Subject: Robotic lawn mower with dock

Hello,

We make components for garden-machinery brands and have our own tool room and assembly lines. We now want a complete machine for dealers to sell: a robotic lawn mower that works inside a boundary wire and returns to its own dock. We plan 20,000 a year, and dedicated tooling is fine.

Customers have family lawns with coarse, often damp grass, and leave the clippings lying. It should cut at least 250 mm wide, at heights from 25 to 50 mm or more, in steps of 5 mm or less. We want 120 W at the blade, 1.5 hours of mowing per charge, and slopes of 35 %. Our service benches are built for 29 V packs. It stays home when it rains, and the owner must also be able to steer it by hand, walking at least 0.8 m behind.

The mower may be 800 x 600 x 300 mm, and the dock may cover 1,000 x 650 mm of lawn. Both ship in one carton, 850 x 650 mm inside in plan, and weigh no more than 18 kg together.

It lives outdoors all season, in sun and rain, and needs IP24. Children and pets will be about, so it must meet IEC 60335-2-107. For us that means a stop control on top, a blade that stands within 2 s of a stop or a lift, and no more than 30 N on an obstacle, from any side, before the machine notices it.

The dock connects to our existing mains unit (42 V DC, 4.5 A, 6 mm cable) and to the 2.3 mm boundary wire that our dealers lay.

Please send us your proposal.

Kind regards

The designer's answer:

**What the lawn asks of the machine**

I budget 13 kg for the mower and 3 kg for the dock. On a 35 % slope the mower's weight of 128 N pulls back with 42 N, and grass adds about 12 N of rolling drag (a tenth of the load), so the wheels must push with 54 N. Coarse grass and 120 W call for a proper blade. Children, pets and rain call for an outer shell that feels, over an inner box that seals.

**Decisions**

1. **Driven wheels behind, casters in front.** Four driven wheels would grip better, but scrub the turf when the mower turns on the spot. Driven wheels in front lose load uphill, just when they need it. Two driven wheels of 230 mm at the rear gain it.

2. **The battery goes in the nose.** The centre of mass then lies about 67 mm ahead of the axle and 129 mm up (estimates, to be weighed). Drag on the wheels uses up some 11 mm of that, so the mower rears at (67 − 11) / 129 = 43 %. With the 0.95 kg pack 380 mm further back, the centre would move 28 mm and the limit would fall to about 22 %, which fails the brief.

3. **Wheel drives.** The climb takes 54 N x 0.115 m / 2 = 3.1 N m a wheel. A 25 W brushless motor at 2,080 rpm gives 0.115 N m; times 58 at 75 % that is 5 N m, at 36 rpm or 0.43 m/s. Each 12 mm steel axle runs in two 6001 bearings. A kerb drop of three times the standing load puts 150 N on a wheel 39.5 mm outside the outer bearing: 5.9 N m, or 35 MPa. Flats carry the torque at both ends.

4. **One rigid blade.** Small pivoting knives need less power, but fold back in coarse damp grass. I take a spring-steel bar, 50 x 2 mm, that sweeps 280 mm at its corners and is ground on both sides of both ends, so that it can reverse. At 3,150 rpm each tip pulls with 0.048 kg x 0.108 m x (330/s)² = 560 N. The 10 mm crank turns that into 5.6 N m, and the slope between adds 0.9 N m. On 33 mm³ that is 195 MPa; at the centre hole, with 28 mm³ and a notch factor of 2, 470 MPa. Hardened spring steel yields above 1,000 MPa. The 120 W motor drives it directly.

5. **Cutting height: the whole mowing unit moves.** Motor, blade and guard slide on two 8 mm rods, so the guard keeps its place round the blade. An 8 mm lead screw needs five turns for 40 mm. A knob straight on it could not show the height, so a 96-tooth gear drives an 18-tooth pinion: 338 degrees of knob cover all 15 settings, 2.8 mm apart. So steep a screw can run back. Three sprung balls, about 3 N each on 35 degree flanks at 80 mm radius, hold 0.5 N m at the knob; the unit's 19 N asks for 0.13 N m.

6. **A bellows round the motor.** A sliding seal 90 mm across would run in grit and clippings. An EPDM bellows between motor cup and chassis only folds.

7. **A sealed tub and lid.** Battery, main board and drives sit in a PP-GF30 tub. A 2.6 mm silicone cord is pressed into a 2 mm groove by 16 screws. Casters and hood posts stand in drained wells outside the seal.

8. **The whole hood is the bumper.** A switched strip at the front would miss bumps from the side, and lifts. The ASA hood floats on four coil springs, 8 mm every way and 4 mm up. Two magnets in it are read through the closed lid by three-axis Hall sensors. The skirts' lips pass a push straight into the hood. At the middle of the tail the hood is open, and the handle, which feels no push, would meet an obstacle first when the mower backs. So a 3 mm panel, screwed to both rear skirts and as low as these, passes 44 mm behind the handle: 8 mm for the float and 36 mm for a hand.

9. **Stopping without software.** The stop button and a switch under the carrying handle lie in one loop. When it opens, a latch takes the drive from all three motors and shorts their windings. The blade's 0.47 N m s against about 0.4 N m of braking gives 1.2 s. The handle rises 3 mm before it takes the mower's weight.

10. **Manual steering.** The console lifts out of its recess on a coiled lead of 26 turns. These hold 2 m of cable and draw out comfortably to about 1 m.

11. **Dock: nose in, contacts on top.** Contacts under the mower would sit in mud. Two flat brass plates on the nose slide under two bronze springs in the dock's head, at about 3 N each. The plate under the mower is 908 mm long and can't lie in the carton whole, so it comes in two sections that hook together. Studs give the drive wheels grip, and the casters get a smooth lane. The charger gives 3 A up to 33.6 V, or 101 W, well within the mains unit's 189 W.

**How the pieces are made at 20,000 a year**

- Hood, surround, console shells and cowl: moulded ASA, which stands sun.
- Tub, lid, guard, drive wheels, handle and dock plates: moulded PP-GF30. Skirts, tail panel and tower: PP. In the sun, PP and PA6 need UV-stabilised grades, still to be chosen.
- Motor cup, axle housings, caster forks and knob: PA6-GF30, for strength and heat. The housings' bearing seats are bored and the cup's sleeves drilled after moulding.
- All of these need draft, even walls and ribs in place of thick sections.
- Blade and contacts: stamped. Caster stems and pins: cold-headed. Axles and knob spindle: turned.
- Rim seal, bellows and keys: pressed from silicone or EPDM.
- Bought: motors, gearboxes, battery, bearings, lead screw, switches, sockets, display and screws.

**Cables**

- Looms run along the tub's walls. The blade motor's lead has a loop for the 40 mm of travel.
- The lid's leads have slack to be plugged in with the lid held 120 mm up.
- Console and charging leads plug into sealed sockets on the lid.

**Assembly and service**

1. Build the drives, mowing unit, lid, hood and console aside.
2. Put guide rods and mowing unit into the tub, then guard, blade and drives.
3. Add main switch, main board and seal; plug in and close the lid, which the guide rods lead down.
4. Lower the battery through its hatch and close that.
5. Fit handle, casters, hood posts and wheels.
6. Fit the surround with its stop button, then hood, knob and console.
7. Screw the tower to the dock's front plate; add board, contacts and cowl.

The blade comes off with one hand nut. A new battery needs only the hood and the hatch off.

**Against the brief**

- Mower within 800 x 600 x 300 mm: met, about 789 x 560 x 265 mm with the hood's float.
- Dock within 1,000 x 650 mm: met, 908 x 566 mm. Carton: met in plan; the longest piece is the mower, 773 mm.
- 18 kg together: met on the budget of 16 kg; the dock's share is an estimate.
- 250 mm cut: met, 280 mm. Heights: met, 19 to 59 mm in steps of 2.8 mm.
- 29 V: met. 120 W at the blade: within the motor's rating, but at some 80 % efficiency 30 W of heat must leave its plastic cup in a closed tub. That is to be worked out; the cup may need an aluminium floor.
- 1.5 hours: missed at full blade power, to be tested at less. The pack's 130 Wh allow 87 W on average, so full blade power can't last that long. A question to the buyer: must it? The blade alone would then take 120 W x 1.5 h = 180 Wh, with losses and wheels on top, and so a larger, heavier pack.
- 35 % slope: met for torque and balance, but not at a sharp foot (see below). Grip is to be tested: 54 N on 112 N of wheel load needs a friction of 0.48, which wet grass may not give; the tyres then need lugs deeper than 3 mm.
- Home in rain: met, by a rain sensor. Steering from 0.8 m behind: to be tested. With the hands 0.4 m ahead of the body and 0.6 m above the lid, the lead must span about 0.9 m of its 1 m; if it pulls, the coil needs more turns.
- Stop control on top: met, by the button. Blade stop in 2 s: 1.2 s worked out, to be tested.
- 30 N on obstacles: at the front and sides estimated at 15 N after 2 mm, to be tested. The tail panel moves the hood on the same four springs, so there too it takes 2 mm x 7.5 N/mm = 15 N, to be tested. The panel grounds where the lawn turns up by more than 19 % at once, so the sharp foot of a 35 % slope is missed. Panel and rear skirts need a lower edge that yields upward there, yet feels low obstacles; it is to be worked out, then tested. Missed for a rail that hangs more than 177 mm over the lawn: from behind, it passes above the panel and meets the console, so the hood needs a bar behind that, just as high. Missed for low obstacles too: at the tail those lower than about 54 mm aren't felt, and in front those lower than about 67 mm pass under the skirt. A child's hand or foot could reach the blade that way, so before release the skirt needs a comb below it that lets grass through and stands clear of the swinging casters, even with the hood pushed in. Its reach and gaps are to be worked out, and tall grass may cause false bumps.
- IP24 and IEC 60335-2-107: to be tested.
- Mains unit and boundary wire: met, with 101 of 189 W and holes for both leads.

Weak spots:

- At full speed the mower carries 1.2 J, more than the hood's springs take in 8 mm, so a hard bump ends on the stops, which still need rubber buffers.
- The dock's springs have only about 4.2 mm to each side before they ride on a contact's screw heads, so docking must be accurate. If trials show that it isn't, those screws must move apart.
- The height setting relies on its detents.
- Moulded bearing seats may scatter down to a push fit; shoulders and clips then keep the bearings in.

**What comes next**

The model doesn't have the comb under the front skirt yet, nor the yielding edge and the bar at the tail, and still holds the 130 Wh pack.

1. Measure the push from all sides, low obstacles included, before the tests to IEC 60335-2-107.
2. Settle the pack's size before the moulds of tub and lid are ordered, since cradle and hatch fit the present one.

design.py (build123d, millimetres) builds the pieces and their assembly, and ends with product, the parts list, where each made piece names the folder of its shop programs. Its other words: bodies: what moves as one, the first standing still; joins: how the copies of a body hold; joints: a tree, each at 0 in the pose drawn; holds_by: the pair that keeps a setting, or hand, or load; loose: taken away before the rest moves; stops: copies that meet at the end of a range; couples: gears, screws, belts and cables; followers: pushed along until they touch; springs: their two ends; cables: drawn only; order: each copy with the way it comes from, and how far; show: about six seconds of the product at work; flexes: a piece that bends as the hinge; slings: cloth or cord fast to two bodies; bends: pressed aside as the other moves; yearly: how many are made in a year; spec: the ratings, loads, sizes and flows of such a product; drives: what moves each axis; tools: tool points with their payload; unit: two parts of one bought reducer or screw. Part 1 of 4:

FILE: design.py
"""Boundary-wire robotic mower with its dock. x forward from the drive axle, y to the left, z up from the ground."""
import math
from functools import cache

from build123d import *


WALL, DRAFT, COVE = 3, 1.2, 1.5  # mouldings; the radius inside a corner between walls, which is one wall more outside
THIN_COVE, SHUT_OFF, VESTIGE = 1.2, 3.5, 0.5  # that radius in the thinner shells; the lean of an edge at which steel shuts on steel; the room for a gate's scar
BOSS, PILOT, CLEAR = 8.4, 3.4, 4.6  # for thread-forming screws 4.2
SMALL_BOSS, SMALL_PILOT, SMALL_CLEAR = 6, 2.3, 3.2  # for thread-forming screws 2.9
BOARD_T, GROMMET_HOLE, SOCKET_THREAD = 1.6, 14, 16  # a lead's plug passes its grommet's hole; M16 x 1.5 holds the lid's sockets
LEAD_D, CONSOLE_LEAD_D, SUPPLY_D = 3, 4, 6  # the cables that pass a grommet
SMALL_TIE, LARGE_TIE = (2.5, 1), (7.6, 1.8)  # cable ties: width and thickness
GRIP = 0.045  # a side, of a moulded seat on what is pressed into it
SIDES = (-1, 1)  # right, left


def pairs(*places):
    """Each place on the right and on the left."""
    return [(x, s * y) for x, y in places for s in SIDES]


# Dock plate
PLATE_REAR, PLATE_SEAM, PLATE_FRONT, PLATE_HALF = -325, 52, 583, 283
PLATE_TOP, PLATE_EDGE, PLATE_SLOPE, PLATE_GAP, PLATE_RIBS = 9, 3.5, 20, 1, 62
STUD_D, STUD_H, STUD_PITCH, STUD_END = 5, 1.6, (13.5, 12), 315
LANE_HALF, LANE_START = 138, -262  # the casters' smooth lane
PEG_X, PEG_Y, PEG_HOLE, PEG_SEAT = (-269, 523), 228, 22, 48
PLATE_TIES = [(PLATE_SEAM - 16, y) for y in (-155, -31, 31, 155)]

# Drive wheels
TYRE_R, TREAD, TREAD_BLOCKS, RIM_R, TYRE_LIP_R = 115, 3, 20, 107.5, 101
WHEEL_Y, WHEEL_W, CAP_R, CAP_DOME_R = 216, 39, 89, 67
AXLE_Z, WHEEL_TURN = PLATE_TOP + STUD_H + TYRE_R, 12
CHEVRON = [(-45, 61), (-23, 36), (0, 28)], [(-63, 43), (-40, 2), (-18, -21), (0, -27)]  # left halves of its two edges
CAP_TABS, CAP_TAB_R, CAP_BARB, WEB_Z, HUB_L, SPOKES, SHIM = 4, 56, 0.7, 17, 22, 12, (14, 20, 1)

# Wheel drives, measured out from the middle along the axle
MOTOR_Y, GEARBOX_Y, FLANGE_Y, HOUSING_END, HOUSING_T = 30, 96, 146, 212, 4
MOTOR_D, GEARBOX_D, GEARBOX_PCD, GEAR_RATIO = 42, 52, 44, 58
AXLE_D, AXLE_BEARINGS, SEAL_LEAD = 12, (150, 192), (14, 3)  # the cone that leads the lip seal onto its track: small end, length
AXLE_DRIVE, AXLE_SEAT, AXLE_COLLAR = (10, 8, 15), (14, 11), 16  # diameter, across flats, length
HOUSING_SCREWS = pairs((35, 15), (-35, 15))

# Hood
HEM_REAR, HEM_FRONT, SKIRT_H = 119, 130, 54
FLANK = [(-270, 175), (-211, 216), (-137, 251), (-60, 264), (40, 269), (139, 269), (241, 252), (343, 203), (408, 138), (442, 70), (452, 0)]  # at the hem
FLANK_LEAN, TAIL_LEAN, HOOD_EDGE = 5, 10, 5
TAIL = [(-186, 262), (-250, 146), (-258, 0)]
DOME = [(-280, 200, 118), (-220, 229, 118), (-160, 245, 113), (-90, 257, 107), (-10, 264, 107), (70, 264, 101), (150, 258, 92), (230, 246, 90), (305, 230, 94), (370, 212, 96), (430, 191, 98), (490, 166, 98)]  # x, crown, fall at DOME_HALF
DOME_HALF = 316
CREASE = [(70, 206, 12), (115, 203, 13), (160, 198, 12), (212, 187, 8), (260, 171, 4), (310, 150, 0.2), (345, 132, -3)]  # x, its upper edge, the apron's depth below the dome
ARCH_R, ARCH_Z, ARCH_Y = 136, 120, 228
FENDER_RIDGE = [(-178, 163), (-152, 194), (-118, 223), (-79, 246), (-35, 263), (8, 269), (59, 263), (105, 247), (149, 222), (172, 180)]
FENDER_LIP = [(-146, 158), (-134, 188), (-113, 218), (-83, 243), (-42, 260), (4, 266), (52, 258), (92, 235), (124, 203), (139, 165)]
FENDER_ROWS, FENDER_OUT = [(73, 15), (100, 16.7), (127, 17.4), (154, 14.3), (181, 8), (208, 0)], 272  # y and fall below the ridge; y of the lip
NOTCH = [(-275, 158), (-232, 152), (-172, 141), (-108, 119), (-40, 82), (14, 44), (38, 20), (46, 0)]  # the console's opening, at the dome
NOTCH_DEPTH, NOTCH_BEVEL = 13, 33
NOSE_AT, NOSE_LEAN, NOSE_R = (401, 183), 42, 900  # the hollow facet of the nose
BADGE, BADGE_DEPTH = [(301, -39), (342, -42), (342, 42), (301, 39)], 1.2
POSTS, POST_TOP, RECESS_D = pairs((305, 129), (-123, 161)), 200, 16
SKIRT_LEDGE, SKIRT_TUCK, SKIRT_LIP = 2.5, 7, 4
SKIRT_STEPS, SKIRT_STEP = (229, 285), (10, 36, 30, 1.5)  # in the front skirt's flanks: x at the foot; lean, height, run-out and depth
SKIRT_BOSS_Z, SKIRT_BOSS_RISE = 168, 30  # clear of the casters
FRONT_SKIRT_SCREWS = pairs((175, 242), (305, 200), (385, 128))
REAR_SKIRT_SCREWS = [(-160, 213), (-208, 168)]
TAIL_PANEL, TAIL_PANEL_HALF, TAIL_SCREWS = [TAIL[0], (-302, 51.75)], (130, 206), (22, 56)  # it runs on along TAIL, then across behind the handle; half its width above and below; its screws, from TAIL's corner
BUMP, HOOD_LIFT = 8, 4  # the hood's float: every way in the plan, and up or down
CONTACT_X, CONTACT_Y, CONTACT_Z, CONTACT_SIZE, CONTACT_R, CONTACT_HOLES, CONTACT_HOLE = 407, 46, 160, (20, 44, 1), 2, 14, 4.3
MAGNETS, MAGNET_Z, MAGNET_BOSS = [(91, 0), (332, 0)], (223, 183), 13  # midway between the posts, and in the nose

# Surround, console, knob, stop button and handle
SURROUND_ROOF = [(-250, 181, 60), (-200, 206, 70), (-150, 225, 85), (-100, 235, 100), (-50, 241, 104), (0, 244, 104), (70, 244, 100)]  # as DOME
SURROUND = [(-231, 45), (-216, 118), (-160, 120), (-110, 134), (-45, 116), (48, 24)]
SURROUND_HEM, SURROUND_SCREWS, SURROUND_SEAT = 169, pairs((-70, 107), (-158, 45)), 190
CONSOLE_AT, CONSOLE_TILT, CONSOLE_CROWN, CONSOLE_H, CONSOLE_WALL = (-180, 0, 214), 23, (120, 13), 20, 2.5
CONSOLE = [(-57, 42), (-39, 109), (-2, 104), (52, 84), (56, -36), (74, -72), (56, -100), (-39, -109), (-57, -42)]
CONSOLE_R = [60, 11, 40, 14, 50, 28, 28, 11, 60]
FACE, FACE_T = [(-49, 35), (-34, 101), (-3, 92), (7, 63), (45, 55), (45, -41), (24, -38), (9, -48), (2, -64), (-44, -63), (-50, -15)], 1.2
SCREEN_AT, SCREEN = (2, 7), (54, 76)
WINDOW_GATE, WINDOW_GATE_AT = 6, (SCREEN_AT[0] + SCREEN[0] / 2, 0)  # its width and place, on the front edge
PAD_AT, PAD_D, PAD_SWITCHES, BEAD = (32, -67), 42, 12, (2, 0.8)  # the bead round face and pad: width, height
KEY_WEB, KEY_SKIRT, KEY_SWITCH_H, KEY_GAP = 1, (2, 0.6), 2, 0.3  # the keys' skirt: width and thickness; a switch as soldered, and the gap over it
OK_KEY, SIDE_KEYS, KEY_SIZE = (-13, -50), [(-18, 72), (28, 72)], [(15, 12), (15, 12), (24, 11)]
CONSOLE_BOARD = [(-46, 40), (-32, 86), (20, 86), (40, 82), (47, 74), (47, 61), (33.5, 61), (33.5, 42), (47, 42), (49, -42), (59, -66), (49, -88), (40, -94), (-30, -94), (-46, -40)]  # notched for the lead
CONSOLE_BOARD_Z, CONSOLE_SCREWS, CONSOLE_LEAD = -15, pairs((-39, 25), (42, 25)), (38, 51)
COIL_R, COIL_PITCH, COIL_TURNS, COIL_X = 12.5, 4.4, 26, -16  # the console's coiled lead, which lies on the lid from here rearward and reaches a walking hand
COIL_Y, COIL_Z, COIL_HOLE, COIL_HOLE_AT = CONSOLE_LEAD[1] - COIL_R, 192, 31, (34, 64)
CONSOLE_MAGNETS, KEEPER, CONSOLE_DRAINS = pairs((0, 30)), (12, 1), [(CONSOLE[0][0], y) for y in (-30, 0, 30)]
KNOB_X, KNOB_D, KNOB_Z, KNOB_H, SETTINGS = -77, 68, 243, 15, 15
KNOB_STOP_R, KNOB_STOP_H = (22, 29), 3.5
STOP, STOP_WEDGE = [(-24, 46), (12, 22), (30, 0)], ([(-23, 29), (17, 7)], [(-22, 22), (11, 5)])
STOP_X, STOP_Z, STOP_TOP, STOP_TRAVEL = -8, 248, 261, 3
STOP_FLOOR, STOP_RECESS, STOP_GUIDE, SWITCH_Z, SWITCH_TRAVEL, SWITCH_SCREWS = 225.5, 236, 254, 205, 5, pairs((STOP_X, 15))
STOP_DRAINS = [*pairs((STOP_X, 10), (-19, 35)), (20, 0)]  # beside the spring's well, and in the corners of the recess
HANDLE = [(-268, 0), (-265, 42), (-256, 84), (-241, 122)], [(-249, 0), (-246, 38), (-237, 76), (-222, 115)]  # outer and inner edge
HANDLE_TOP, HANDLE_SHOULDER = 188, 80
HANDLE_LEGS, LEG_D, LEG_END, HANDLE_LIFT = pairs((-242, 92)), 10, 145, 3
HANDLE_SWITCH, HANDLE_SWITCH_TURN, HANDLE_SWITCH_H = (-249, 70), -14, 10  # with its plunger held down

# Chassis
TUB, TUB_R = [(-208, 108), (-180, 130), (215, 130), (285, 62), (358, 48)], 14  # outside, at the rim
RIM_Z, FLOOR_Z, WELL_Z, RIM_T, RIM_W, WELL_R = 164, 94, 62, 4, 14, 164
SEAL_AT, SEAL_D, GROOVE_W, GROOVE_H = 1.4, 2.6, 3.4, 2
LID_SCREWS = pairs((-216.5, 27), (-216.5, 80), (-165, 138.5), (-65, 138.5), (65, 138.5), (180, 138.5), (256, 102), (366.5, 25))
LID_STEP, LID_Z, TURRET, TURRET_Z = -182, 177, [(54, 88), (194, 88)], 217
GROMMETS, VENT_AT = [(-132, -102), (-156, -105), (-156, 74)], (160, -40)  # for stop switch, rain sensor and handle switch
LID_SOCKETS = {"console": (-95, 110), "charge": (60, 106)}
POCKET_Z, POCKET_R, POST_SPRING = 135, 24, (19, 1.8, 48)  # the spring's outside, wire and length
SPIGOT_L, SPIGOT_LEAD, SPIGOT_GRIP = 11, 2, 0.08  # in each end of the spring: the length that guides it, the cone beyond, and its grip a side at the root
POST_NECK, POST_FLANGE, POST_INSERT, BRIDGE_SCREW, BRIDGE_TURNS = 10, 30, (5, 8), 34, (-50, 50, 0, 0)
RAIN_AT, MAIN_SWITCH_AT, MAIN_SWITCH_Z, MAIN_SWITCH_THREAD = (-203, -135), (-80, -62), 72, 19
BATTERY_X, BATTERY, BATTERY_R, BATTERY_Z, PAD_T = 252, (80, 80, 76), 5, 99, 3  # in the nose, where it weighs on the casters: the mower's centre lies 67 ahead of the axle and 129 high, and it drives up 35 % without rearing
HATCH, HATCH_R, COVER_Z, COVER_SCREWS, BATTERY_LEAD = [(209, 62), (295, 43)], 6, 183, pairs((212, 75), (307, 18)), (222, -45, 152)
MAIN_BOARD_X, MAIN_BOARD, BOARD_SLOTS = -186, (200, 96), (-92, -24, 24, 92)
SOCKETS = {"rain": -91, "sensor": -75, "battery": -53, "right": -30, "stop": -10, "left": 10, "blade": 48, "charge": 72, "console": 88}  # along the main board
LOW_SOCKETS, LOW_SOCKET_Z = {"bump": -38, "handle": 78}, 82
SOCKET_Z, MAIN_BOARD_Z = 144, WELL_Z + WALL + MAIN_BOARD[1] / 2
SENSOR_BOARD_AT, SENSOR_BOARD, SENSOR_SCREWS, SENSOR_SOCKET = (326, 0, 166), (46, 76), pairs((-17, 31)), (-15, 0)
BUMP_BOARD_AT, BUMP_BOARD, BUMP_SCREWS, BUMP_SOCKET = (*MAGNETS[0], 211), (24, 44), pairs((0, 17)), (8, 0)

# Casters
CASTER_X, CASTER_Y, CASTER_TRAIL, CASTER_R, CASTER_W = 335, 104, 28, 40, 24
CASTERS, CASTER_Z = pairs((CASTER_X, CASTER_Y)), PLATE_TOP + CASTER_R
FORK_GAP, FORK_T, CROWN_Z, STEM_BEARINGS, STEM_D, PIN_D = 28, 4, 93, (106, 128), 8, 6

# Mowing unit and its height setting, drawn at 40 mm
BLADE_X, BLADE_Z, LIFT = 130, PLATE_TOP + 40, 20
BLADE_HALF, BLADE_W, BLADE_T, BLADE_CRANK, BLADE_BEND, BLADE_FLAT, BLADE_EDGE, BEVEL = 138, 50, 2, 10, (20, 10), 46, 88, 25
BLADE_PEGS, BLADE_SHAFT, BLADE_MOTOR, BLADE_MOTOR_SCREWS = 18, 10, (63, 72), 21
GRIP_R, GRIP_Z, LOCK_NUT = 23, (-6.5, -4), (8, 13, 6.8, 2.4)  # ISO 7040 M8: thread, across flats, hexagon, collar
O_RING, SPINDLE_RING = (51.5, 2), (8, 1.2)  # bore and cord
DECK_R, DECK_PILOT, DECK_HEM, CUP_Z, CUP_TOP, CUP_R, DECK_SCREWS, COLLAR_R = 156, 30.5, BLADE_Z - 3, 71, 175, 45, 39.5, 51
RODS, ROD_Z, ROD_L, SLEEVE_Z, SLEEVE_BORE, OVERRUN = pairs((75, 62)), 100, 110, 136, 8.3, 1
ROD_SLOT = 0.5  # to each side, in the lid's seat for the left rod
BUSH = (8, 10, 8, 15, 1)  # bore, outside, length, flange, its thickness
MODULE, GEAR_TEETH, PINION_TEETH, GEAR_Z, GEAR_W, BACKLASH = 2, 96, 18, 162, 8, 0.15
GEAR_GROWTH = 0.6  # their centres are opened by this, since both gears outgrow the lid when hot and damp
SCREW_X, LEAD, NUT_Z, SCREW_BEARINGS, NUT_SCREWS = KNOB_X + MODULE * (GEAR_TEETH + PINION_TEETH) / 2 + GEAR_GROWTH, 8, 125, (97, 173), 8
SPINDLE_Z, SPINDLE_D, SPINDLE_END, SPINDLE_STEP, SPINDLE_FLAT, SLEEVE_TOP = (158, 252), 8, 7.5, 240, 3, 230
RING_LEAD, RING_BREAK = (0.5, 1.5), 0.2  # depth and length of the cone that leads the O-ring onto the spindle: 18 degrees; the break of the edge that it passes
DETENT_R, DETENT_BALL, DETENT_DEPTH, DETENT_TOP, DETENT_COUNT = 80, 6, 1.5, 196, 3
KNOB_TURN = LIFT / LEAD * 360 * PINION_TEETH / GEAR_TEETH  # to each side

# Dock tower and cowl
COWL_SPINE = [(325, 284), (380, 279), (430, 268), (478, 250), (513, 219), (534, 174), (548, 115), (558, 45)]
COWL_CROWN = [6, 7, 11, 19, 28, 34, 35, 33]  # how far the spine falls at the sides
COWL_HALF, COWL_HEM, COWL_REAR, COWL_EDGE = 118, 72, (339, 350), 13
COWL_CUT = [(325, 248), (440, 209), (464, COWL_HEM)]
PANEL, PANEL_T = [(370, 0), (378, 79), (432, 70), (471, 45), (486, 0)], 1.5
DOCK_KEY, DOCK_KEY_AT = [(441, 36), (464, 27), (477, 0)], (455, 0, 246)
LATCH_AT, LATCH, LATCH_Y, LATCH_H, LATCH_FLOOR = (482, 88), (17, 11), 114, 5.2, 2
TOWER_WALL = [(344.5, 275, -10), (346, 231, -10), (420, 204, 14), (478, -2, 22)]  # x and z at the sides, and how far the middle stands from them
TOWER_FOOT, TOWER_TOP = [(320, 106), (519, 106), (539, 52)], [(325, 247.6), (358, 236.4), (363, 250), (460, 212), (500, 110), (506, 80), (600, 80)]
TOWER_CHANNEL = (496, 21, 14, 70)  # in each side of the foot: x, width, depth and top
TOWER_SCREWS, WIRE_HOLE, SUPPLY_Z = pairs((505, 78), (524, 32)), (515, -16), 36
DOCK_BOARD_AT, DOCK_BOARD, DOCK_SLOTS = (498, 0, 62), (110, 104), (-30, 30)
DOCK_SOCKETS = {"supply": (0, -43), "wire": (-20, -43), "contacts": (20, 36), "key": (-8, 36)}  # on the board
LEAF_X, LEAF_Z, LEAF_W, LEAF_T, LEAF_BEND = 460, 176, 12, 0.6, (20, 70, 3)  # the dock's sprung contacts
LEAF_FREE = 12  # degrees that their knee is bent further than they sit on the mower


# ---------------------------------------------------------------- features

def tan(degrees):
    return math.tan(math.radians(degrees))


def both_sides(half):
    """A left half's points, followed by their mirror images."""
    return [*half, *((x, -y) for x, y in reversed(half) if y)]


def outline(points, z=0, r=0, grow=0):
    """A level polygon with corners of radius r (one for all, or a list), grown all round."""
    turn = math.copysign(1, sum(a[0] * b[1] - b[0] * a[1] for a, b in zip(points, [*points[1:], points[0]])))
    corners, edges = [], []
    for k, (point, radius) in enumerate(zip(points, r if isinstance(r, list) else [r] * len(points))):
        at, before, after = Vector(*point, z), Vector(*points[k - 1], z), Vector(*points[(k + 1) % len(points)], z)
        a, b = (at - before).normalized(), (after - at).normalized()
        bend = math.acos(max(-1, min(1, a.dot(b))))
        at += (a + b).cross(Vector(0, 0, turn)) / (1 + a.dot(b)) * grow
        radius = radius and max(radius + grow * math.copysign(1, a.cross(b).Z * turn), 0.4)
        reach = radius * math.tan(bend / 2)
        corners.append([at - a * reach, at + (b - a).normalized() * radius * (1 / math.cos(bend / 2) - 1), at + b * reach] if radius else [at])
    for corner, following in zip(corners, [*corners[1:], corners[0]]):
        edges += [Edge.make_three_point_arc(*corner)] if len(corner) > 1 else []
        edges.append(Edge.make_line(corner[-1], following[0]))
    return Wire(edges)


def between(*levels):
    """The solid through outlines of like edges: flat where these are straight, and ruled where they are round."""
    sides = [Face(Wire.make_polygon([a @ 0, a @ 1, b @ 1, b @ 0])) if a.geom_type == GeomType.LINE else Shell.make_loft([Wire([a]), Wire([b])], ruled=True).face()
             for low, high in zip(levels, levels[1:]) for a, b in zip(low.edges(), high.edges())]
    return Solid(Shell([Face(levels[0]), *sides, Face(levels[-1])]))


def prism(points, z0, z1, r=0, grow=0, draft=DRAFT):
    """That outline at z0, narrowing toward z1 by the draft."""
    if not draft:
        return Solid.extrude(Face(outline(points, z0, r, grow)), (0, 0, z1 - z0))
    return between(outline(points, z0, r, grow), outline(points, z1, r, grow - abs(z1 - z0) * tan(draft)))


def oblong(length, width, at=(0, 0)):
    return [(at[0] + i * length / 2, at[1] + k * width / 2) for i, k in ((-1, -1), (1, -1), (1, 1), (-1, 1))]


def block(x0, x1, y0, y1, z0, z1):
    return Solid.make_box(x1 - x0, y1 - y0, z1 - z0, Plane((x0, y0, z0)))


def pins(places, d, tip, root, draft=0.6):
    """Upright bosses or core pins, d across at the tip and wider toward the root."""
    length = abs(tip - root)
    planes = [Plane((x, y, tip), x_dir=(1, 0, 0), z_dir=(0, 0, root - tip)) for x, y in places]
    return [Solid.make_cone(d / 2, d / 2 + length * tan(draft), length, at) if draft else Solid.make_cylinder(d / 2, length, at) for at in planes]


def holes(places, d, z0, z1):
    return pins(places, d, z0, z1, 0)


def rib(a, b, tip, root, t=1.4):
    """An upright rib from a to b, t thick at its tip."""
    side = Vector(b[1] - a[1], a[0] - b[0]).normalized() * t / 2
    return prism([(p[0] + s * side.X, p[1] + s * side.Y) for p, s in ((a, 1), (b, 1), (b, -1), (a, -1))], tip, root, draft=-0.6)


def around(r, count, start=0, at=(0, 0)):
    return [(at[0] + r * math.cos(a), at[1] + r * math.sin(a)) for a in (math.radians(start + 360 * k / count) for k in range(count))]


def spun(profile, at=(0, 0), r=0):
    """A profile of (radius, z), revolved about an upright axis."""
    return Solid.revolve(Plane.XZ * Face(outline(profile, 0, r)), 360, Axis.Z).moved(Location((*at, 0)))


def across(profile, half, r=0):
    """A side view of (x, z), drawn out to both sides."""
    return Solid.extrude(Plane.XZ.offset(-half) * Face(outline(profile, 0, r)), (0, -2 * half, 0))


def flatted(d, flat, z0, z1, sides=SIDES, draft=0):
    """A round with one flat or two, each that far from the axis at z0, widening toward z1 by the draft."""
    near = -flat if -1 in sides else -d
    return pins(CENTRE, d, z0, z1, draft)[0] & between(*(outline(oblong(flat - near, 2 * d, ((flat + near) / 2, 0)), z, grow=abs(z - z0) * tan(draft)) for z in (z0, z1)))


def shifted(points, by):
    """Points of a curve, moved to its right-hand side."""
    curve = Edge.make_spline([Vector(*p) for p in points])
    normals = [curve.tangent_at(Vector(*p)).cross(Vector(0, 0, 1)) for p in points]
    return [(x + n.X * d, y + n.Y * d) for (x, y), n, d in zip(points, normals, by if isinstance(by, list) else [by] * len(points))]


def resampled(points, count):
    curve = Edge.make_spline([Vector(*p) for p in points])
    return [tuple(curve @ (k / (count - 1)))[:2] for k in range(count)]


def curved(points, *closing):
    """A smooth curve through points in space, closed by straight lines."""
    corners = [points[-1], *closing, points[0]]
    return Wire([Edge.make_spline([Vector(*p) for p in points], parameters=list(range(len(points)))), *(Edge.make_line(a, b) for a, b in zip(corners, corners[1:]))])


def edges_at(shape, *points):
    return [min(shape.edges(), key=lambda edge: edge.distance_to(p)) for p in points]


def rounded(shape, r, *points):
    """The solid with the edges at those points, and all that run on from them, rounded."""
    return shape.solid().fillet(r, edges_at(shape, *points))


def roots(shape, z):
    """The edges in which walls and bosses stand on the level faces at that height."""
    levels = [face for face in shape.faces().filter_by(Plane.XY) if abs(face.center().Z - z) < 0.01]
    return [edge for face in levels for rim in face.inner_wires() for edge in rim.edges()]


def vault(rows, drop=0):
    """All that lies under a doubly curved roof, lowered square to itself by drop."""
    sections = []
    for (x, crown), (_, _, fall) in zip(shifted([row[:2] for row in rows], drop), rows):
        fall += drop * 0.2
        a, b = (x, -DOME_HALF, crown - fall), (x, DOME_HALF, crown - fall)
        corners = [b, (x, DOME_HALF, 0), (x, -DOME_HALF, 0), a]
        sections.append(Wire([Edge.make_bezier(a, (x, 0, crown + fall), b), *(Edge.make_line(p, q) for p, q in zip(corners, corners[1:]))]))
    return Solid.make_loft(sections)


def roof(rows, x, y):
    """The height of such a roof."""
    near = sorted(rows, key=lambda row: abs(row[0] - x))[:4]
    weights = [math.prod((x - b[0]) / (a[0] - b[0]) for b in near if b is not a) for a in near]
    return sum(w * (crown - fall * (y / DOME_HALF) ** 2) for w, (_, crown, fall) in zip(weights, near))


def gear_face(teeth, start=0):
    """Involute spur teeth, 20 degrees; the first points along start."""
    pitch = MODULE * teeth / 2
    base, root, tip = pitch * math.cos(math.radians(20)), pitch - 1.25 * MODULE, pitch + MODULE
    involute = lambda r: math.tan(a := math.acos(min(base / r, 1))) - a
    half = lambda r: (math.pi * MODULE / 2 - BACKLASH) / (2 * pitch) + involute(pitch) - involute(r)
    flanks = [[Vector(r * math.cos(a), r * math.sin(a)) for r in (root, pitch - 0.2, tip)[::way] for a in [math.radians(start) + 2 * math.pi * k / teeth - way * half(r)]]
              for k in range(teeth) for way in (1, -1)]
    edges = [edge for flank, following in zip(flanks, [*flanks[1:], flanks[0]]) for edge in (Edge.make_three_point_arc(*flank), Edge.make_line(flank[-1], following[0]))]
    return Face(Wire(edges))


def bent_strip(start, heading, runs, t, width):
    """Sheet of thickness t whose underside starts at (x, z) and runs in straights (length) and bends (angle, inner radius)."""
    at, under, over = Vector(*start), [], []
    way = lambda a: Vector(math.cos(math.radians(a)), math.sin(math.radians(a)))
    for run in runs:
        if isinstance(run, tuple):
            angle, r = run[0], run[1] + t if run[0] > 0 else -run[1]
            centre = at + way(heading + 90) * r
            for side, lift in ((under, 0), (over, t)):
                side.append(Edge.make_three_point_arc(*(centre - way(heading + 90 + angle * f) * (r - lift) for f in (0, 0.5, 1))))
            heading += angle
        else:
            for side, lift in ((under, 0), (over, t)):
                side.append(Edge.make_line(at + way(heading + 90) * lift, at + way(heading + 90) * lift + way(heading) * run))
        at = under[-1] @ 1
    ends = [Edge.make_line(under[0] @ 0, over[0] @ 0), Edge.make_line(under[-1] @ 1, over[-1] @ 1)]
    return Solid.extrude(Plane.XZ.offset(-width / 2) * Face(Wire([*under, *over, *ends])), (0, -width, 0))


CENTRE = [(0, 0)]


# ---------------------------------------------------------------- hood and skirts

def plan_body(z0, z1, flank_insets, tail_insets):
    """The mower's outline between two heights, with the insets of its flanks and of its tail at both."""
    flank = resampled(both_sides(FLANK), 41)
    sides = Solid.make_loft([curved([(*p, z) for p in shifted(flank, inset)]) for z, inset in zip((z0, z1), flank_insets)], ruled=True)
    tail = both_sides([*TAIL[::-1], (-143, 340), (520, 340)])
    return (sides & between(*(outline(tail, z, grow=-inset) for z, inset in zip((z0 - 1, z1 + 1), tail_insets)))).solid()


def band(inset, z0=100, z1=290):
    """The hood's nearly upright side."""
    return plan_body(z0, z1, *([inset + (z - HEM_REAR) * tan(lean) for z in (z0, z1)] for lean in (FLANK_LEAN, TAIL_LEAN)))


def apron(inset):
    """What is scooped off the left side of the dome, below the crease."""
    sections = []
    for x, edge, depth in CREASE:
        foot = edge + depth * 0.8 - inset * 0.5
        a, b, c = [(x, y, roof(DOME, x, y) - depth * (1 - (y - edge) / 110) - inset * 1.1) for y in (foot, foot + 45, foot + 90)]
        corners = [c, (x, c[1], 290), (x, foot - 60, 290), (x, foot - 30, a[2] + 42), a]
        sections.append(Wire([Edge.make_three_point_arc(a, b, c), *(Edge.make_line(p, q) for p, q in zip(corners, corners[1:]))]))
    return Solid.make_loft(sections)


def fender(inset):
    """The left one: it sweeps up to its ridge, from which a facet falls to the lip."""
    ridge, lip = shifted(FENDER_RIDGE, inset * 1.04), shifted(FENDER_LIP, inset * 1.04)
    section = lambda arc, y, fall: curved([(x, y, z - fall) for x, z in arc], (arc[-1][0] + 2, y, 104), (arc[0][0] - 2, y, 104))
    sweep_up = Solid.make_loft([section(ridge, *row) for row in FENDER_ROWS])
    facet = Solid.make_loft([section(ridge, *FENDER_ROWS[-1]), section(lip, FENDER_OUT, 0)], ruled=True)
    body = (sweep_up.fuse(facet) & band(inset + 2.5, 110)).solid()
    return body.fillet(HOOD_EDGE - inset, edges_at(body, (0, 260, 268)))


def nose_facet(inset):
    lean = math.radians(NOSE_LEAN)
    up, out = Vector(-math.sin(lean), 0, math.cos(lean)), Vector(math.cos(lean), 0, math.sin(lean))
    return Solid.make_cylinder(NOSE_R + inset, 240, Plane(Vector(NOSE_AT[0], 0, NOSE_AT[1]) + out * NOSE_R - up * 120, x_dir=out, z_dir=up))


@cache
def hood_body(inset):
    """The hood's solid form, inset from its outside."""
    dome = (band(inset, 100 - inset) & vault(DOME, inset)).solid().cut(apron(inset), apron(inset).mirror(Plane.XZ)).solid()
    dome = dome.fillet(HOOD_EDGE - inset, edges_at(dome, (368, 180, 186), (200, 260, 190), (200, -260, 190)))
    dome = dome.fillet(HOOD_EDGE - inset, edges_at(dome, *((x, s * y, z) for x, y, z in ((-63, 260, 191), (-219, 183, 193), (-207, 218, 140)) for s in SIDES)))
    left = fender(inset)
    with BuildPart() as body:
        add(dome)
        add([left, left.mirror(Plane.XZ)])
        add(nose_facet(inset), mode=Mode.SUBTRACT)
        add([prism(oblong(70, CONTACT_SIZE[1] + 4, (CONTACT_X + 22, s * CONTACT_Y)), CONTACT_Z - inset, 220, 3, inset, -3) for s in SIDES], mode=Mode.SUBTRACT)
    return body.part.solid()


def notch_rim(grow):
    """The console's opening with its bevelled rim, a funnel that follows the dome."""
    edge = resampled(both_sides(NOTCH), 41)
    low, high = ([(*p, roof(DOME, *at) + rise) for p, at in zip(shifted(edge, -grow - rise * tan(NOTCH_BEVEL)), edge)] for rise in (-NOTCH_DEPTH - 4, 8))
    return Solid.make_loft([curved(rim) for rim in ([(x, y, 20) for x, y, _ in low], low, high, [(x, y, 300) for x, y, _ in high])], ruled=True)


def notch_way(rise=0):
    """The room under that rim, open to the rear."""
    edge = resampled(both_sides(NOTCH), 41)
    way = Solid.make_loft([curved([(*p, z) for p in shifted(edge, inset)]) for z, inset in ((90, -2), (270, 2))], ruled=True)
    return (way & vault(DOME, NOTCH_DEPTH - rise)).solid()


def arches():
    return [Solid.make_cylinder(ARCH_R, 70, Plane((1, s * ARCH_Y, ARCH_Z), x_dir=(0, 0, -1), z_dir=(0, s, 0))) for s in SIDES]


def below_hem(lift=0):
    return across([(-400, 0), (-400, HEM_REAR + lift), (-20, HEM_REAR + lift), (20, HEM_FRONT + lift), (600, HEM_FRONT + lift), (600, 0)], 400)


SKIRT_SCREWS = FRONT_SKIRT_SCREWS + pairs(*REAR_SKIRT_SCREWS)
CONTACT_SCREWS = [(CONTACT_X, s * CONTACT_Y + k * CONTACT_HOLES) for s in SIDES for k in SIDES]
POST_HEAD_Z = POCKET_Z + POST_SPRING[2]
BRIDGE_TOP = POST_HEAD_Z + WALL + HOOD_LIFT + WALL


def along(at, turn, *reaches):
    """Points on a line through at."""
    return [around(reach, 1, turn, at)[0] for reach in reaches]


def make_hood():
    """One shell, open below. The four recesses take the screws of the posts, whose necks find funnels under them; hollow, gusseted bosses take the skirts' screws and the magnets."""
    skirt_bosses = [tube.fuse(rib(*along((x, y), math.degrees(math.atan2(y, x - MAGNETS[0][0])), -14, 45), SKIRT_BOSS_Z + 2, 225, 1.2)) - pins([(x, y)], PILOT - 0.8, 226, SKIRT_BOSS_Z - 1, 0.5)[0]
                    for (x, y), tube in zip(SKIRT_SCREWS, pins(SKIRT_SCREWS, BOSS - 0.6, SKIRT_BOSS_Z, 225))]
    magnet_bosses = [pins([(x, y)], MAGNET_BOSS, z, 270)[0].fuse(rib((x - 16, y), (x + 16, y), z + 14, 270, 1.2)) - spun([(0, z - 1), (5.1, z - 1), (5.05, z + 5), (4.4, z + 5), (3.6, 271), (0, 271)], (x, y))
                     for (x, y), z in zip(MAGNETS, MAGNET_Z)]
    mouth, r = BRIDGE_TOP + HOOD_LIFT, POST_NECK / 2
    post_bosses = [tube.fuse(*pins([at], 15.6, mouth, POST_TOP + 1, 1.5), rib(*along(at, turn, -20, 20), mouth, 250, 1.2))  # the rib lands on the bridge when the hood is pressed down
                   - spun([(0, mouth - 1), (r + 1.6, mouth - 1), (r + 1.6, mouth), (r + 0.15, mouth + 2), (r + 0.1, POST_TOP), (0, POST_TOP)], at)
                   for at, turn, tube in zip(POSTS, BRIDGE_TURNS, pins(POSTS, RECESS_D + 5, POST_TOP, 250, 1.5))]
    with BuildPart() as room:
        add(hood_body(WALL))
        add(notch_rim(WALL * 1.1), mode=Mode.SUBTRACT)
        fillet(edges_at(room.part, (NOTCH[-1][0], 0, roof(DOME, *NOTCH[-1]))), COVE)
        add([*post_bosses, *skirt_bosses, *magnet_bosses], mode=Mode.SUBTRACT)
    with BuildPart() as hood:
        add(hood_body(0))
        add(below_hem(), mode=Mode.SUBTRACT)
        add(room.part, mode=Mode.SUBTRACT)
        add(arches(), mode=Mode.SUBTRACT)
        add(notch_rim(0), mode=Mode.SUBTRACT)
        add(notch_way(), mode=Mode.SUBTRACT)
        add(prism(BADGE, 200, 250, 2, draft=-2) - vault(DOME, BADGE_DEPTH), mode=Mode.SUBTRACT)
        add(pins(POSTS, RECESS_D, POST_TOP + WALL, 250, 1.5), mode=Mode.SUBTRACT)
        add([*holes(POSTS, CLEAR, POST_TOP - 1, POST_TOP + WALL + 1), *holes(CONTACT_SCREWS, 4.5, CONTACT_Z - WALL - 1, CONTACT_Z + 1)], mode=Mode.SUBTRACT)
    return hood.part


def skirt_body(hem, inset, past=0):
    """The skirt's solid form under that hem: it stands proud of the hood and is tucked in below."""
    heights = (hem - SKIRT_H - past, hem + past)
    insets = [inset + (hem - HEM_REAR) * tan(FLANK_LEAN) - SKIRT_LEDGE + (hem - z) / SKIRT_H * (SKIRT_TUCK + SKIRT_LEDGE) for z in heights]
    return plan_body(*heights, insets, insets)


def behind_arch(hem):
    """All that lies on that skirt's side of the wheel arch, with which its end leans."""
    top, knee, foot, far = (137.7, 136.3, 127, 600) if hem == HEM_FRONT else (-136, -134.5, -124, -400)
    return across([(top, hem + 8), (knee, hem - 14), (foot, hem - SKIRT_H - 8), (far, hem - SKIRT_H - 8), (far, hem + 8)], 400)


def skirt_end(hem):
    """All of the plan on which that skirt lies."""
    if hem == HEM_FRONT:
        return behind_arch(hem)
    return behind_arch(hem) & between(*(outline(oblong(600, 200, (0, 100 + y)), z) for z, y in ((hem - SKIRT_H - 8, 154), (hem + 8, 150))))


def under_bosses(hem, screws):
    foot = hem - SKIRT_H
    return [spun([(0, foot - 1), (10.5, foot - 1), (8.4, foot + SKIRT_BOSS_RISE), (0, foot + SKIRT_BOSS_RISE)], at) for at in screws]


def skirt_lip(hem):
    """The bevelled lip that stands round the hood's hem, so that a bump goes straight into the hood and not through the screws' bosses."""
    hood, top = (hem - HEM_REAR) * tan(FLANK_LEAN), hem + SKIRT_LIP
    outside, inside = (hood - SKIRT_LEDGE, hood - 1.3), (hood - 0.15, hood - 0.25)
    lip = plan_body(hem, top, outside, outside) - plan_body(hem - 1, top + 1, inside, inside)
    return lip if hem == HEM_FRONT else lip & prism(oblong(600, 200, (0, 251)), hem - 1, top + 1)


def skirt_steps():
    """Slanted steps in the left flank, which run out forward and upward."""
    flank, foot, (lean, high, run, depth) = skirt_body(HEM_FRONT, 0, 1), HEM_FRONT - SKIRT_H - 0.5, SKIRT_STEP
    on_flank = lambda x, z: max((p for p, _ in flank.find_intersection_points(Axis((x, 0, z), (0, 1, 0)))), key=lambda p: p.Y)
    corners = [(on_flank(x, foot) - Vector(0, depth), on_flank(x + lean, foot + high), on_flank(x + run, foot)) for x in SKIRT_STEPS]
    return [Solid.extrude(Face(Wire.make_polygon([a, a + (b - a) * 2, a + (c - a) * 2])), (0, 10, 0)) for a, b, c in corners]


def skirt(hem, screws, steps=()):
    foot = hem - SKIRT_H
    with BuildPart() as body:
        add(skirt_body(hem, 0))
        add([skirt_body(hem, WALL + 0.6, 1), *steps, *(step.mirror(Plane.XZ) for step in steps)], mode=Mode.SUBTRACT)
        add(skirt_lip(hem))
        add(skirt_end(hem), mode=Mode.INTERSECT)
        wall, inside = body.part, skirt_body(hem, 1.5, 1)
        for at, under in zip(screws, under_bosses(hem, screws)):
            reach = wall.closest_points(Vector(*at, hem - 10))[0]
            add((rib(at, (2 * reach.X - at[0], 2 * reach.Y - at[1]), hem - 4, foot, 1.6) & inside) - under)
        add(pins(screws, 13.5, SKIRT_BOSS_Z, foot + SKIRT_BOSS_RISE, 1))
        add([*pins(screws, 9, SKIRT_BOSS_Z - WALL, foot + SKIRT_BOSS_RISE - 1, 1), *holes(screws, CLEAR, SKIRT_BOSS_Z - WALL - 1, SKIRT_BOSS_Z + 1)], mode=Mode.SUBTRACT)
    return body.part


def make_front_skirt():
    return skirt(HEM_FRONT, FRONT_SKIRT_SCREWS, skirt_steps())


TAIL_TURN = math.degrees(math.atan2(TAIL[0][1] - TAIL[1][1], TAIL[0][0] - TAIL[1][0]))
TAIL_SLOPE = (SKIRT_TUCK + SKIRT_LEDGE) / (SKIRT_H + 2)  # with which the rear skirts' tail face leans outward as it rises
TAIL_SQUARE, TAIL_SCREW_Z = math.cos(math.atan(TAIL_SLOPE)), HEM_REAR - SKIRT_H / 2


def tail_face(z):
    """How far that face stands out from TAIL at this height."""
    return (z - HEM_REAR + SKIRT_H + 1) * TAIL_SLOPE - SKIRT_TUCK


TAIL_OUT = [tuple(Vector(x, s * y, -TAIL_SLOPE).normalized()) for s in SIDES for x, y in around(1, 1, TAIL_TURN + 90)]  # square to it, right and left
TAIL_PLACES = [Location(Plane((x, s * y, TAIL_SCREW_Z), z_dir=out)) for s, out in zip(SIDES, TAIL_OUT)
               for at in along(TAIL[1], TAIL_TURN, *TAIL_SCREWS) for x, y in along(at, TAIL_TURN + 90, tail_face(TAIL_SCREW_Z))]


def tail_holes():
    return [place * holes(CENTRE, 4.5, -6, 6)[0] for place in TAIL_PLACES]


def make_tail_panel():
    """Lies on the tail faces of both rear skirts and leans as they do. It carries the bumper on behind the handle, with room for a hand between them."""
    low, high, (upper, lower) = HEM_REAR - SKIRT_H, HANDLE_TOP, TAIL_PANEL_HALF
    level = lambda z, grow: outline(both_sides(TAIL_PANEL), z, [0, 60, 60, 0], tail_face(z) + grow)
    side = [(upper, high), (lower, high - lower + upper), (lower, low)]
    with BuildPart() as panel:
        add(between(level(low - 2, WALL), level(high + 2, WALL)))
        add(between(level(low - 3, 0), level(high + 3, 0)), mode=Mode.SUBTRACT)
        add(across([(s * y, z) for s in SIDES for y, z in side[::s]], 61, 8).rotate(Axis.Z, 90).moved(Location((-262, 0, 0))), mode=Mode.INTERSECT)
        add(tail_holes(), mode=Mode.SUBTRACT)
    return panel.part


@cache
def make_left_skirt():
    with BuildPart() as left:
        add(skirt(HEM_REAR, REAR_SKIRT_SCREWS))
        add(tail_holes(), mode=Mode.SUBTRACT)
    return left.part


def make_right_skirt():
    with BuildPart() as right:
        mirror(make_left_skirt(), Plane.XZ)
    return right.part


def make_charging_contact():
    with BuildPart() as contact:
        with BuildSketch():
            RectangleRounded(*CONTACT_SIZE[:2], CONTACT_R)
            with GridLocations(1, 2 * CONTACT_HOLES, 1, 2):
                Circle(CONTACT_HOLE / 2, mode=Mode.SUBTRACT)
        extrude(amount=CONTACT_SIZE[2])
    return contact.part


def spigot(root, way, at=(0, 0)):
    """A hollow spigot, onto which the closed end of a post's spring is pressed. It reaches through the first free turn, so that the spring bends and can't rock."""
    r, tip = POST_SPRING[0] / 2 - POST_SPRING[1] + SPIGOT_GRIP, SPIGOT_L + SPIGOT_LEAD
    return spun([(bore, root + way * z) for bore, z in ((r - 2.4, -1), (r, -1), (r, 0), (r - SPIGOT_L * tan(0.6), SPIGOT_L), (r - 0.8, tip), (r - 2.2, tip))], at)


def make_post_head():
    """Pressed into the spring's upper end. Its flange lies under the bridge, and its neck has a threaded insert for the hood's screw"""
    top, r, (d, depth) = POST_TOP - POST_HEAD_Z, POST_NECK / 2, POST_INSERT
    with BuildPart() as head:
        add(spun([(2.2, 0), (POST_FLANGE / 2, 0), (POST_FLANGE / 2 - 0.1, WALL), (r + 0.6, WALL), (r + 0.12, WALL + 0.6), (r, top - 1), (r - 0.8, top),
                  (d / 2 + 0.2, top), (d / 2 - 0.03, top - 0.3), (d / 2 - 0.03, top - depth), (2.1, top - depth)]))
        add(spigot(0, -1))
    return head.part


def bridge_way(half=30):
    """The room under a bridge."""
    inside, under = POST_FLANGE / 2 + BUMP + 1, BRIDGE_TOP - WALL
    splay = (under - RIM_Z) * tan(SHUT_OFF)
    return across([(-inside - splay, RIM_Z), (inside + splay, RIM_Z), (inside, under), (-inside, under)], half, [0, 0, THIN_COVE, THIN_COVE])


def make_post_bridge():
    """Stands over a post. Its hole stops the neck after the hood's float to any side, and the flange after a lift"""
    leg, foot, end = POST_FLANGE / 2 + BUMP + 1 + WALL, RIM_Z + WALL, BRIDGE_SCREW + 7
    side = [(end + 1, RIM_Z), (end + 1, foot), (leg + (BRIDGE_TOP - foot) * tan(SHUT_OFF), foot), (leg, BRIDGE_TOP)]
    with BuildPart() as bridge:
        add(prism(both_sides([(-end, 9), (0, 21), (end, 9)]), RIM_Z, BRIDGE_TOP, [5, 40, 5, 5, 40, 5]))
        add(across([(s * x, z) for s in SIDES for x, z in side[::s]], 30, [r for s in SIDES for r in [0, 0, THIN_COVE, THIN_COVE + WALL][::s]]), mode=Mode.INTERSECT)
        add([bridge_way(), *holes(CENTRE, POST_NECK + 2 * BUMP + 0.3, RIM_Z, BRIDGE_TOP), *holes(around(BRIDGE_SCREW, 2), CLEAR, RIM_Z, foot)], mode=Mode.SUBTRACT)
    return bridge.part


def coil(outside, wire, length):
    with BuildPart() as spring:
        with BuildSketch():
            Circle(outside / 2)
            Circle(outside / 2 - wire, mode=Mode.SUBTRACT)
        extrude(amount=length)
    return spring.part


def make_post_spring():
    return coil(*POST_SPRING)


# ---------------------------------------------------------------- surround, console, knob, stop button, handle

CONSOLE_PLACE = Location(CONSOLE_AT, (0, -CONSOLE_TILT, 0))
STOP_SPRING = (15.4, 1, STOP_TOP - 2.5 - STOP_FLOOR - WALL)


def on_console(u, y, h):
    return tuple((CONSOLE_PLACE * Location((u, y, h))).position)


def console_pocket(grow):
    """The console's recess."""
    top = [(u + 12.5 * (u > -10), y) for u, y in CONSOLE]  # its front leans away, so that it leaves the mould upward
    pocket = Solid.make_loft([outline(CONSOLE, -CONSOLE_H - grow, CONSOLE_R, 0.4 + grow), outline(top, 6, CONSOLE_R, 2.6 + grow)], ruled=True)
    return rounded(pocket, THIN_COVE + grow, (CONSOLE[0][0], 0, -CONSOLE_H - grow)).moved(CONSOLE_PLACE)


def below_surround(lift=0):
    rear, front = SURROUND_HEM + lift, LID_Z + lift
    return across([(-300, 100), (-300, rear), (-204, rear), (-188, front), (4, front), (20, front + 6), (100, front + 6), (100, 100)], 200)


def surround_body(inset):
    """The surround's solid form. Inset, it is the room inside, which goes round the console's recess and has round corners."""
    under_roof = lambda x, y: (x, y, roof(SURROUND_ROOF, x, y) - inset)
    collar = spun([(0, 215), (52 - inset, 215), (KNOB_D / 2 - 3 - inset / 2, KNOB_Z - 1 - inset), (0, KNOB_Z - 1 - inset)], (KNOB_X, 0), [0, 0, inset / 2, 0])
    with BuildPart() as body:
        add(prism(both_sides(SURROUND), 160 - inset, 260, 16, -inset + 0.4))
        add(vault(SURROUND_ROOF, inset), mode=Mode.INTERSECT)
        if inset:
            fillet(edges_at(body.part, under_roof(SURROUND[-1][0], 0)), THIN_COVE)
            add(console_pocket(inset), mode=Mode.SUBTRACT)
            fillet(edges_at(body.part, under_roof(-118, 25)), 0.8)
        add(collar - console_pocket(inset))
        step, ledge = -35 + inset, -CONSOLE_H + 5 - inset
        add(across([(-90, ledge), (step, ledge), (step + (20 - ledge) * tan(CONSOLE_TILT + 3), 20), (-90, 20)], 150).moved(CONSOLE_PLACE), mode=Mode.SUBTRACT)
    return body.part


def surround_holes():
    """A keyhole for the console's grommet and the coil of its lead; drains under the rear edge of the console, and under the stop button."""
    grommet, *drains = [pins([(x, y)], d, z + 6, z - 10, SHUT_OFF)[0] for at, d in ((CONSOLE_LEAD, 18.8), *((at, 5.4) for at in CONSOLE_DRAINS)) for x, y, z in [on_console(*at, -CONSOLE_H)]]
    x, y, z = on_console(*COIL_HOLE_AT, -CONSOLE_H)
    return [grommet.fuse(*pins([(x, y)], COIL_HOLE, z + 9, z - 12, SHUT_OFF)), *drains, *pins(STOP_DRAINS, 4.4, STOP_RECESS + 1, STOP_FLOOR - 1, SHUT_OFF)]


def lead_notch():
    """The way of the handle switch's lead, under the walls of handle and surround."""
    return prism(oblong(30, 7, (-233, HANDLE_SWITCH[1] - 2)), RIM_Z - 1, RIM_Z + 7.5, draft=5)


def knob_stop(root, tip):
    """The lug on the collar or the tooth in the knob: together they fill what the knob's range leaves of a turn."""
    half, middle = tan((180 - KNOB_TURN) / 2), KNOB_Z + KNOB_STOP_H / 2
    return prism(both_sides([(r, r * half) for r in KNOB_STOP_R]), root, tip, grow=abs(middle - root) * tan(DRAFT))


def make_surround():
    """The pale cover in the hood's opening, with the console's recess, the knob's collar and the stop button's guide. Its hem stands on the lid."""
    stop = [(STOP_X, 0)]
    with BuildPart() as room:
        add(surround_body(2.5))
        add(prism(both_sides(STOP), STOP_RECESS - 2.5, 250, 3, 3, -DRAFT), mode=Mode.SUBTRACT)
        fillet(edges_at(room.part, (STOP[0][0] - 3, 0, STOP_RECESS + 4)), THIN_COVE)
        add([*pins(SURROUND_SCREWS, 14.5, SURROUND_SEAT, 250, 1), *pins(stop, 22, STOP_FLOOR, 250, 1)], mode=Mode.SUBTRACT)
    with BuildPart() as surround:
        add(surround_body(0))
        add(below_surround(), mode=Mode.SUBTRACT)
        add(room.part, mode=Mode.SUBTRACT)
        add(console_pocket(0), mode=Mode.SUBTRACT)
        add(pins(SURROUND_SCREWS, 9.5, SURROUND_SEAT + WALL, 250, 1), mode=Mode.SUBTRACT)
        add([prism(both_sides(STOP), STOP_RECESS, 250, 3, 0.6, -DRAFT), *pins(stop, 17, STOP_FLOOR + WALL, 250, 1)], mode=Mode.SUBTRACT)
        add([*pins(stop, 12.2, STOP_GUIDE, STOP_FLOOR + 1), knob_stop(KNOB_Z - 2, KNOB_Z + KNOB_STOP_H).moved(Location((KNOB_X, 0, 0)))])
        add([*pins(stop, 8.4, STOP_FLOOR - 1, STOP_GUIDE + 1, 0.5), *holes([(KNOB_X, 0)], 20, 235, 250)], mode=Mode.SUBTRACT)
        add([*holes(SURROUND_SCREWS, CLEAR, SURROUND_SEAT - 1, SURROUND_SEAT + 4), *surround_holes(), lead_notch()], mode=Mode.SUBTRACT)
        add([seat.moved(CONSOLE_PLACE) for seat in pins(CONSOLE_MAGNETS, KEEPER[0] + 0.2, -CONSOLE_H - KEEPER[1], 1 - CONSOLE_H, CONSOLE_TILT + 3)], mode=Mode.SUBTRACT)
    return surround.part


def crown(drop=0):
    """All that lies under the console's arched top."""
    half, fall = CONSOLE_CROWN
    a, b = ((-100, s * half, -fall - drop) for s in SIDES)
    corners = [b, (-100, half, -60), (-100, -half, -60), a]
    return Solid.extrude(Face(Wire([Edge.make_bezier(a, (-100, 0, fall - drop), b), *(Edge.make_line(p, q) for p, q in zip(corners, corners[1:]))])), (200, 0, 0))


def key_shapes(grow, z0, z1, draft=DRAFT):
    """The direction pad and the three flat keys, at z0."""
    return [*pins([PAD_AT], PAD_D + 2 * grow - 2 * (z1 - z0) * tan(draft), z1, z0, draft), *(prism(oblong(*size, at), z0, z1, 4, grow, draft) for at, size in zip([OK_KEY, *SIDE_KEYS], KEY_SIZE))]


def console_openings():
    return [prism(oblong(*SCREEN, SCREEN_AT), -8, 5, 2, -1.9, 0.6), *key_shapes(0.3, CONSOLE_BOARD_Z + BOARD_T, 5, 0.6)]

def make_console_top():
    """The upper shell, with the recess for face and window, a bead round face and pad, and collars that seal the key mats against the board."""
    hem, board, skirt = -CONSOLE_H + CONSOLE_WALL, CONSOLE_BOARD_Z + BOARD_T, KEY_SKIRT[0]
    collars = [outer - inner for outer, inner in zip(key_shapes(skirt + 1.8, board + 0.8 * KEY_WEB, 5, -0.6), key_shapes(skirt + 0.5, board, 6, 0.6))]  # they squeeze the webs by a fifth
    with BuildPart() as room:
        add(prism(CONSOLE, hem - 1, 5, CONSOLE_R, -CONSOLE_WALL, 2))
        add(crown(CONSOLE_WALL + 0.2), mode=Mode.INTERSECT)
        add([*pins(CONSOLE_SCREWS, SMALL_BOSS, board, 5), *collars], mode=Mode.SUBTRACT)
        fillet(room.faces().sort_by(Axis.Z)[-1].edges(), THIN_COVE)
    with BuildPart() as top:
        add(prism(CONSOLE, hem, 5, CONSOLE_R, draft=2))
        add(crown(), mode=Mode.INTERSECT)
        fillet(top.faces().sort_by(Axis.Z)[-1].edges(), 2)
        add([bead & crown(-BEAD[1]) for bead in (prism(FACE, -12, 2, 3, BEAD[0]), *pins([PAD_AT], PAD_D + 2 * BEAD[0], 2, -12, DRAFT))])
        add(room.part, mode=Mode.SUBTRACT)
        add(prism(FACE, -12, 5, 3, 0.2, 0) - crown(FACE_T), mode=Mode.SUBTRACT)
        add(console_openings(), mode=Mode.SUBTRACT)
        add(pins(CONSOLE_SCREWS, SMALL_PILOT - 0.1, -3.4, board - 1, 0.5), mode=Mode.SUBTRACT)
    return top.part


def gate_flat(plan):
    """That solid with a flat on its rear edge, which takes the scar of its gate."""
    x = plan.bounding_box().min.X
    return plan - block(x - 1, x + VESTIGE, -100, 100, -20, 320)


def make_console_face():
    with BuildPart() as face:
        add(gate_flat(prism(FACE, -14, 5, 3, draft=0)))
        add(crown(), mode=Mode.INTERSECT)
        add(crown(FACE_T), mode=Mode.SUBTRACT)
        add(prism(oblong(*SCREEN, SCREEN_AT), -8, 5, 2, 0.1, 0), mode=Mode.SUBTRACT)
        add(prism(oblong(2 * VESTIGE, WINDOW_GATE + 2, WINDOW_GATE_AT), -8, 5, 0.4, 0.1, 0), mode=Mode.SUBTRACT)  # clears the scar of the window's gate
        add([prism(oblong(*size, at), -12, 5, 4, 0.3, 0) for at, size in zip([OK_KEY, SIDE_KEYS[0]], KEY_SIZE)], mode=Mode.SUBTRACT)
    return face.part


def make_console_window():
    with BuildPart() as window:
        add(prism(oblong(*SCREEN, SCREEN_AT), -8, 5, 2, draft=0))
        add(crown(), mode=Mode.INTERSECT)
        add(crown(FACE_T), mode=Mode.SUBTRACT)
    return window.part


PAD_PLACES = around(PAD_SWITCHES, 4, 0, PAD_AT)


def make_console_base():
    """The lower shell, closed but for the lead's grommet. Its lip is bonded into the top all round; pegs back the board under the keys, and two magnets hold it in its recess."""
    floor, lip = -CONSOLE_H + CONSOLE_WALL, -CONSOLE_WALL - 0.15
    with BuildPart() as base:
        add(prism(CONSOLE, floor, -CONSOLE_H, CONSOLE_R, draft=2))
        fillet(base.edges().group_by(Axis.Z)[0], 0.8)  # clears the round corner of its recess
        add(prism(CONSOLE, floor, floor + 2, CONSOLE_R, lip, 2) - prism(CONSOLE, floor, floor + 3, CONSOLE_R, lip - 1.4, -2))
        add([*pins([PAD_AT, OK_KEY, *SIDE_KEYS, *around(PAD_D / 2 + 3, 4, 45, PAD_AT)], 3, CONSOLE_BOARD_Z, floor, 2), *pins(CONSOLE_MAGNETS, 14, floor + 1.8, floor, 2),
             *pins([CONSOLE_LEAD], GROMMET_HOLE + 5, WALL - CONSOLE_H, floor, 2)])
        add([*pins(CONSOLE_MAGNETS, 10.15, 3 - CONSOLE_H, -CONSOLE_H - 1), *holes([CONSOLE_LEAD], GROMMET_HOLE, -CONSOLE_H - 1, 0)], mode=Mode.SUBTRACT)
    return base.part


def key_mat(web, which, switches):
    """Silicone keys that hover on thin conical skirts, each with a pip just over its switch; the web lies on the board."""
    board, (skirt, t) = CONSOLE_BOARD_Z + BOARD_T, KEY_SKIRT
    foot, under = board + KEY_WEB, board + KEY_WEB + skirt
    with BuildPart() as mat:
        add(key_shapes(0, under, 2)[which])
        add(crown(-0.6), mode=Mode.INTERSECT)
        add([web, *key_shapes(skirt, foot, under, 45)[which]])
        add(key_shapes(skirt + KEY_WEB - t * math.sqrt(2), board, under, 45)[which], mode=Mode.SUBTRACT)
        add(pins(switches, 4, board + KEY_SWITCH_H + KEY_GAP, under, 5))
    return mat.part


def make_direction_pad():
    """It rocks on a pivot between its four switches; the OK key shares its web."""
    board = CONSOLE_BOARD_Z + BOARD_T
    web = prism([(-26, -61), (10, -93), (58, -93), (58, -41), (-26, -39)], board, board + KEY_WEB, [6, 12, 24, 20, 6], draft=0)
    with BuildPart() as pad:
        add(key_mat(web, slice(2), [*PAD_PLACES, OK_KEY]))
        add(pins([PAD_AT], 4, board, board + KEY_WEB + KEY_SKIRT[0], 5))
        add(spun([(0, -5.4), (11, -5.4), (15, 1), (0, 1)], PAD_AT), mode=Mode.SUBTRACT)
    return pad.part


def make_side_keys():
    board = CONSOLE_BOARD_Z + BOARD_T
    return key_mat(prism(oblong(75, 21, (7, SIDE_KEYS[0][1])), board, board + KEY_WEB, 8, draft=0), slice(2, 4), SIDE_KEYS)


def make_console_board():
    with BuildPart() as board:
        add(prism(CONSOLE_BOARD, 0, BOARD_T, draft=0))
        add(holes(CONSOLE_SCREWS, SMALL_CLEAR, -1, 3), mode=Mode.SUBTRACT)
    return board.part


def make_knob():
    """Fluted, with a tick for each cutting height. It is pressed onto the spindle's knurled and flatted end; a tooth inside it ends its range."""
    r, hub, seat = KNOB_D / 2, SLEEVE_TOP + 5 - KNOB_Z, SPINDLE_Z[1] - KNOB_Z
    with BuildPart() as knob:
        with BuildSketch(Plane.XZ):
            with BuildLine():
                Polyline((r - 0.6, KNOB_H - 2), (r, 0), (r - 3, 0), (r - 3.5, KNOB_H - 4.8), (6.9, KNOB_H - 3), (6.6, hub), (0, hub), (0, KNOB_H))
                TangentArc((0, KNOB_H), (r - 0.6, KNOB_H - 2), tangent=(1, 0))
            make_face()
        revolve(axis=Axis.Z)
        fillet(edges_at(knob.part, (-r, 0, KNOB_H - 2)), 2.5)
        fillet(edges_at(knob.part, (3.5 - r, 0, KNOB_H - 4.8), (-6.9, 0, KNOB_H - 3)), COVE)
        add([rib(a, b, KNOB_STOP_H + 1, KNOB_H - 2.7) for a, b in zip(around(5.5, 5), around(r - 2.2, 5))])
        add([knob_stop(KNOB_Z + KNOB_H - 3.2, KNOB_Z).moved(Location((0, 0, -KNOB_Z), (0, 0, 180))), rib((2 - r, 0), (-KNOB_STOP_R[1] + 1, 0), 0.5, KNOB_H - 3.6, 2.4)])
        step = SPINDLE_STEP - KNOB_Z
        add([flatted(SPINDLE_END - 0.08, SPINDLE_FLAT - 0.02, seat, seat - 6, [1]), flatted(SPINDLE_END + 0.25, SPINDLE_FLAT + 0.1, seat - 6, step, [1], 1),  # on the knurl
             flatted(SPINDLE_D - 0.02, SPINDLE_FLAT + 0.25, step, hub - 1, [1], 1), *pins(CENTRE, 5.4, KNOB_H - 2.8, seat - 1, 3)], mode=Mode.SUBTRACT)  # and steadied lower down
        add(pins([(-26, 0)], 2, KNOB_H - 4, -1), mode=Mode.SUBTRACT)  # cores the tooth
        add([pins([at], 12, 2.5, KNOB_H + 1, 3)[0] for at in around(r + 5.3, SETTINGS, 180 / SETTINGS)], mode=Mode.SUBTRACT)  # flutes
        add([rib(a, b, KNOB_H - 1.8, KNOB_H + 1) for a, b in zip(around(r - 11, SETTINGS), around(r - 5, SETTINGS))], mode=Mode.SUBTRACT)  # ticks
    return knob.part
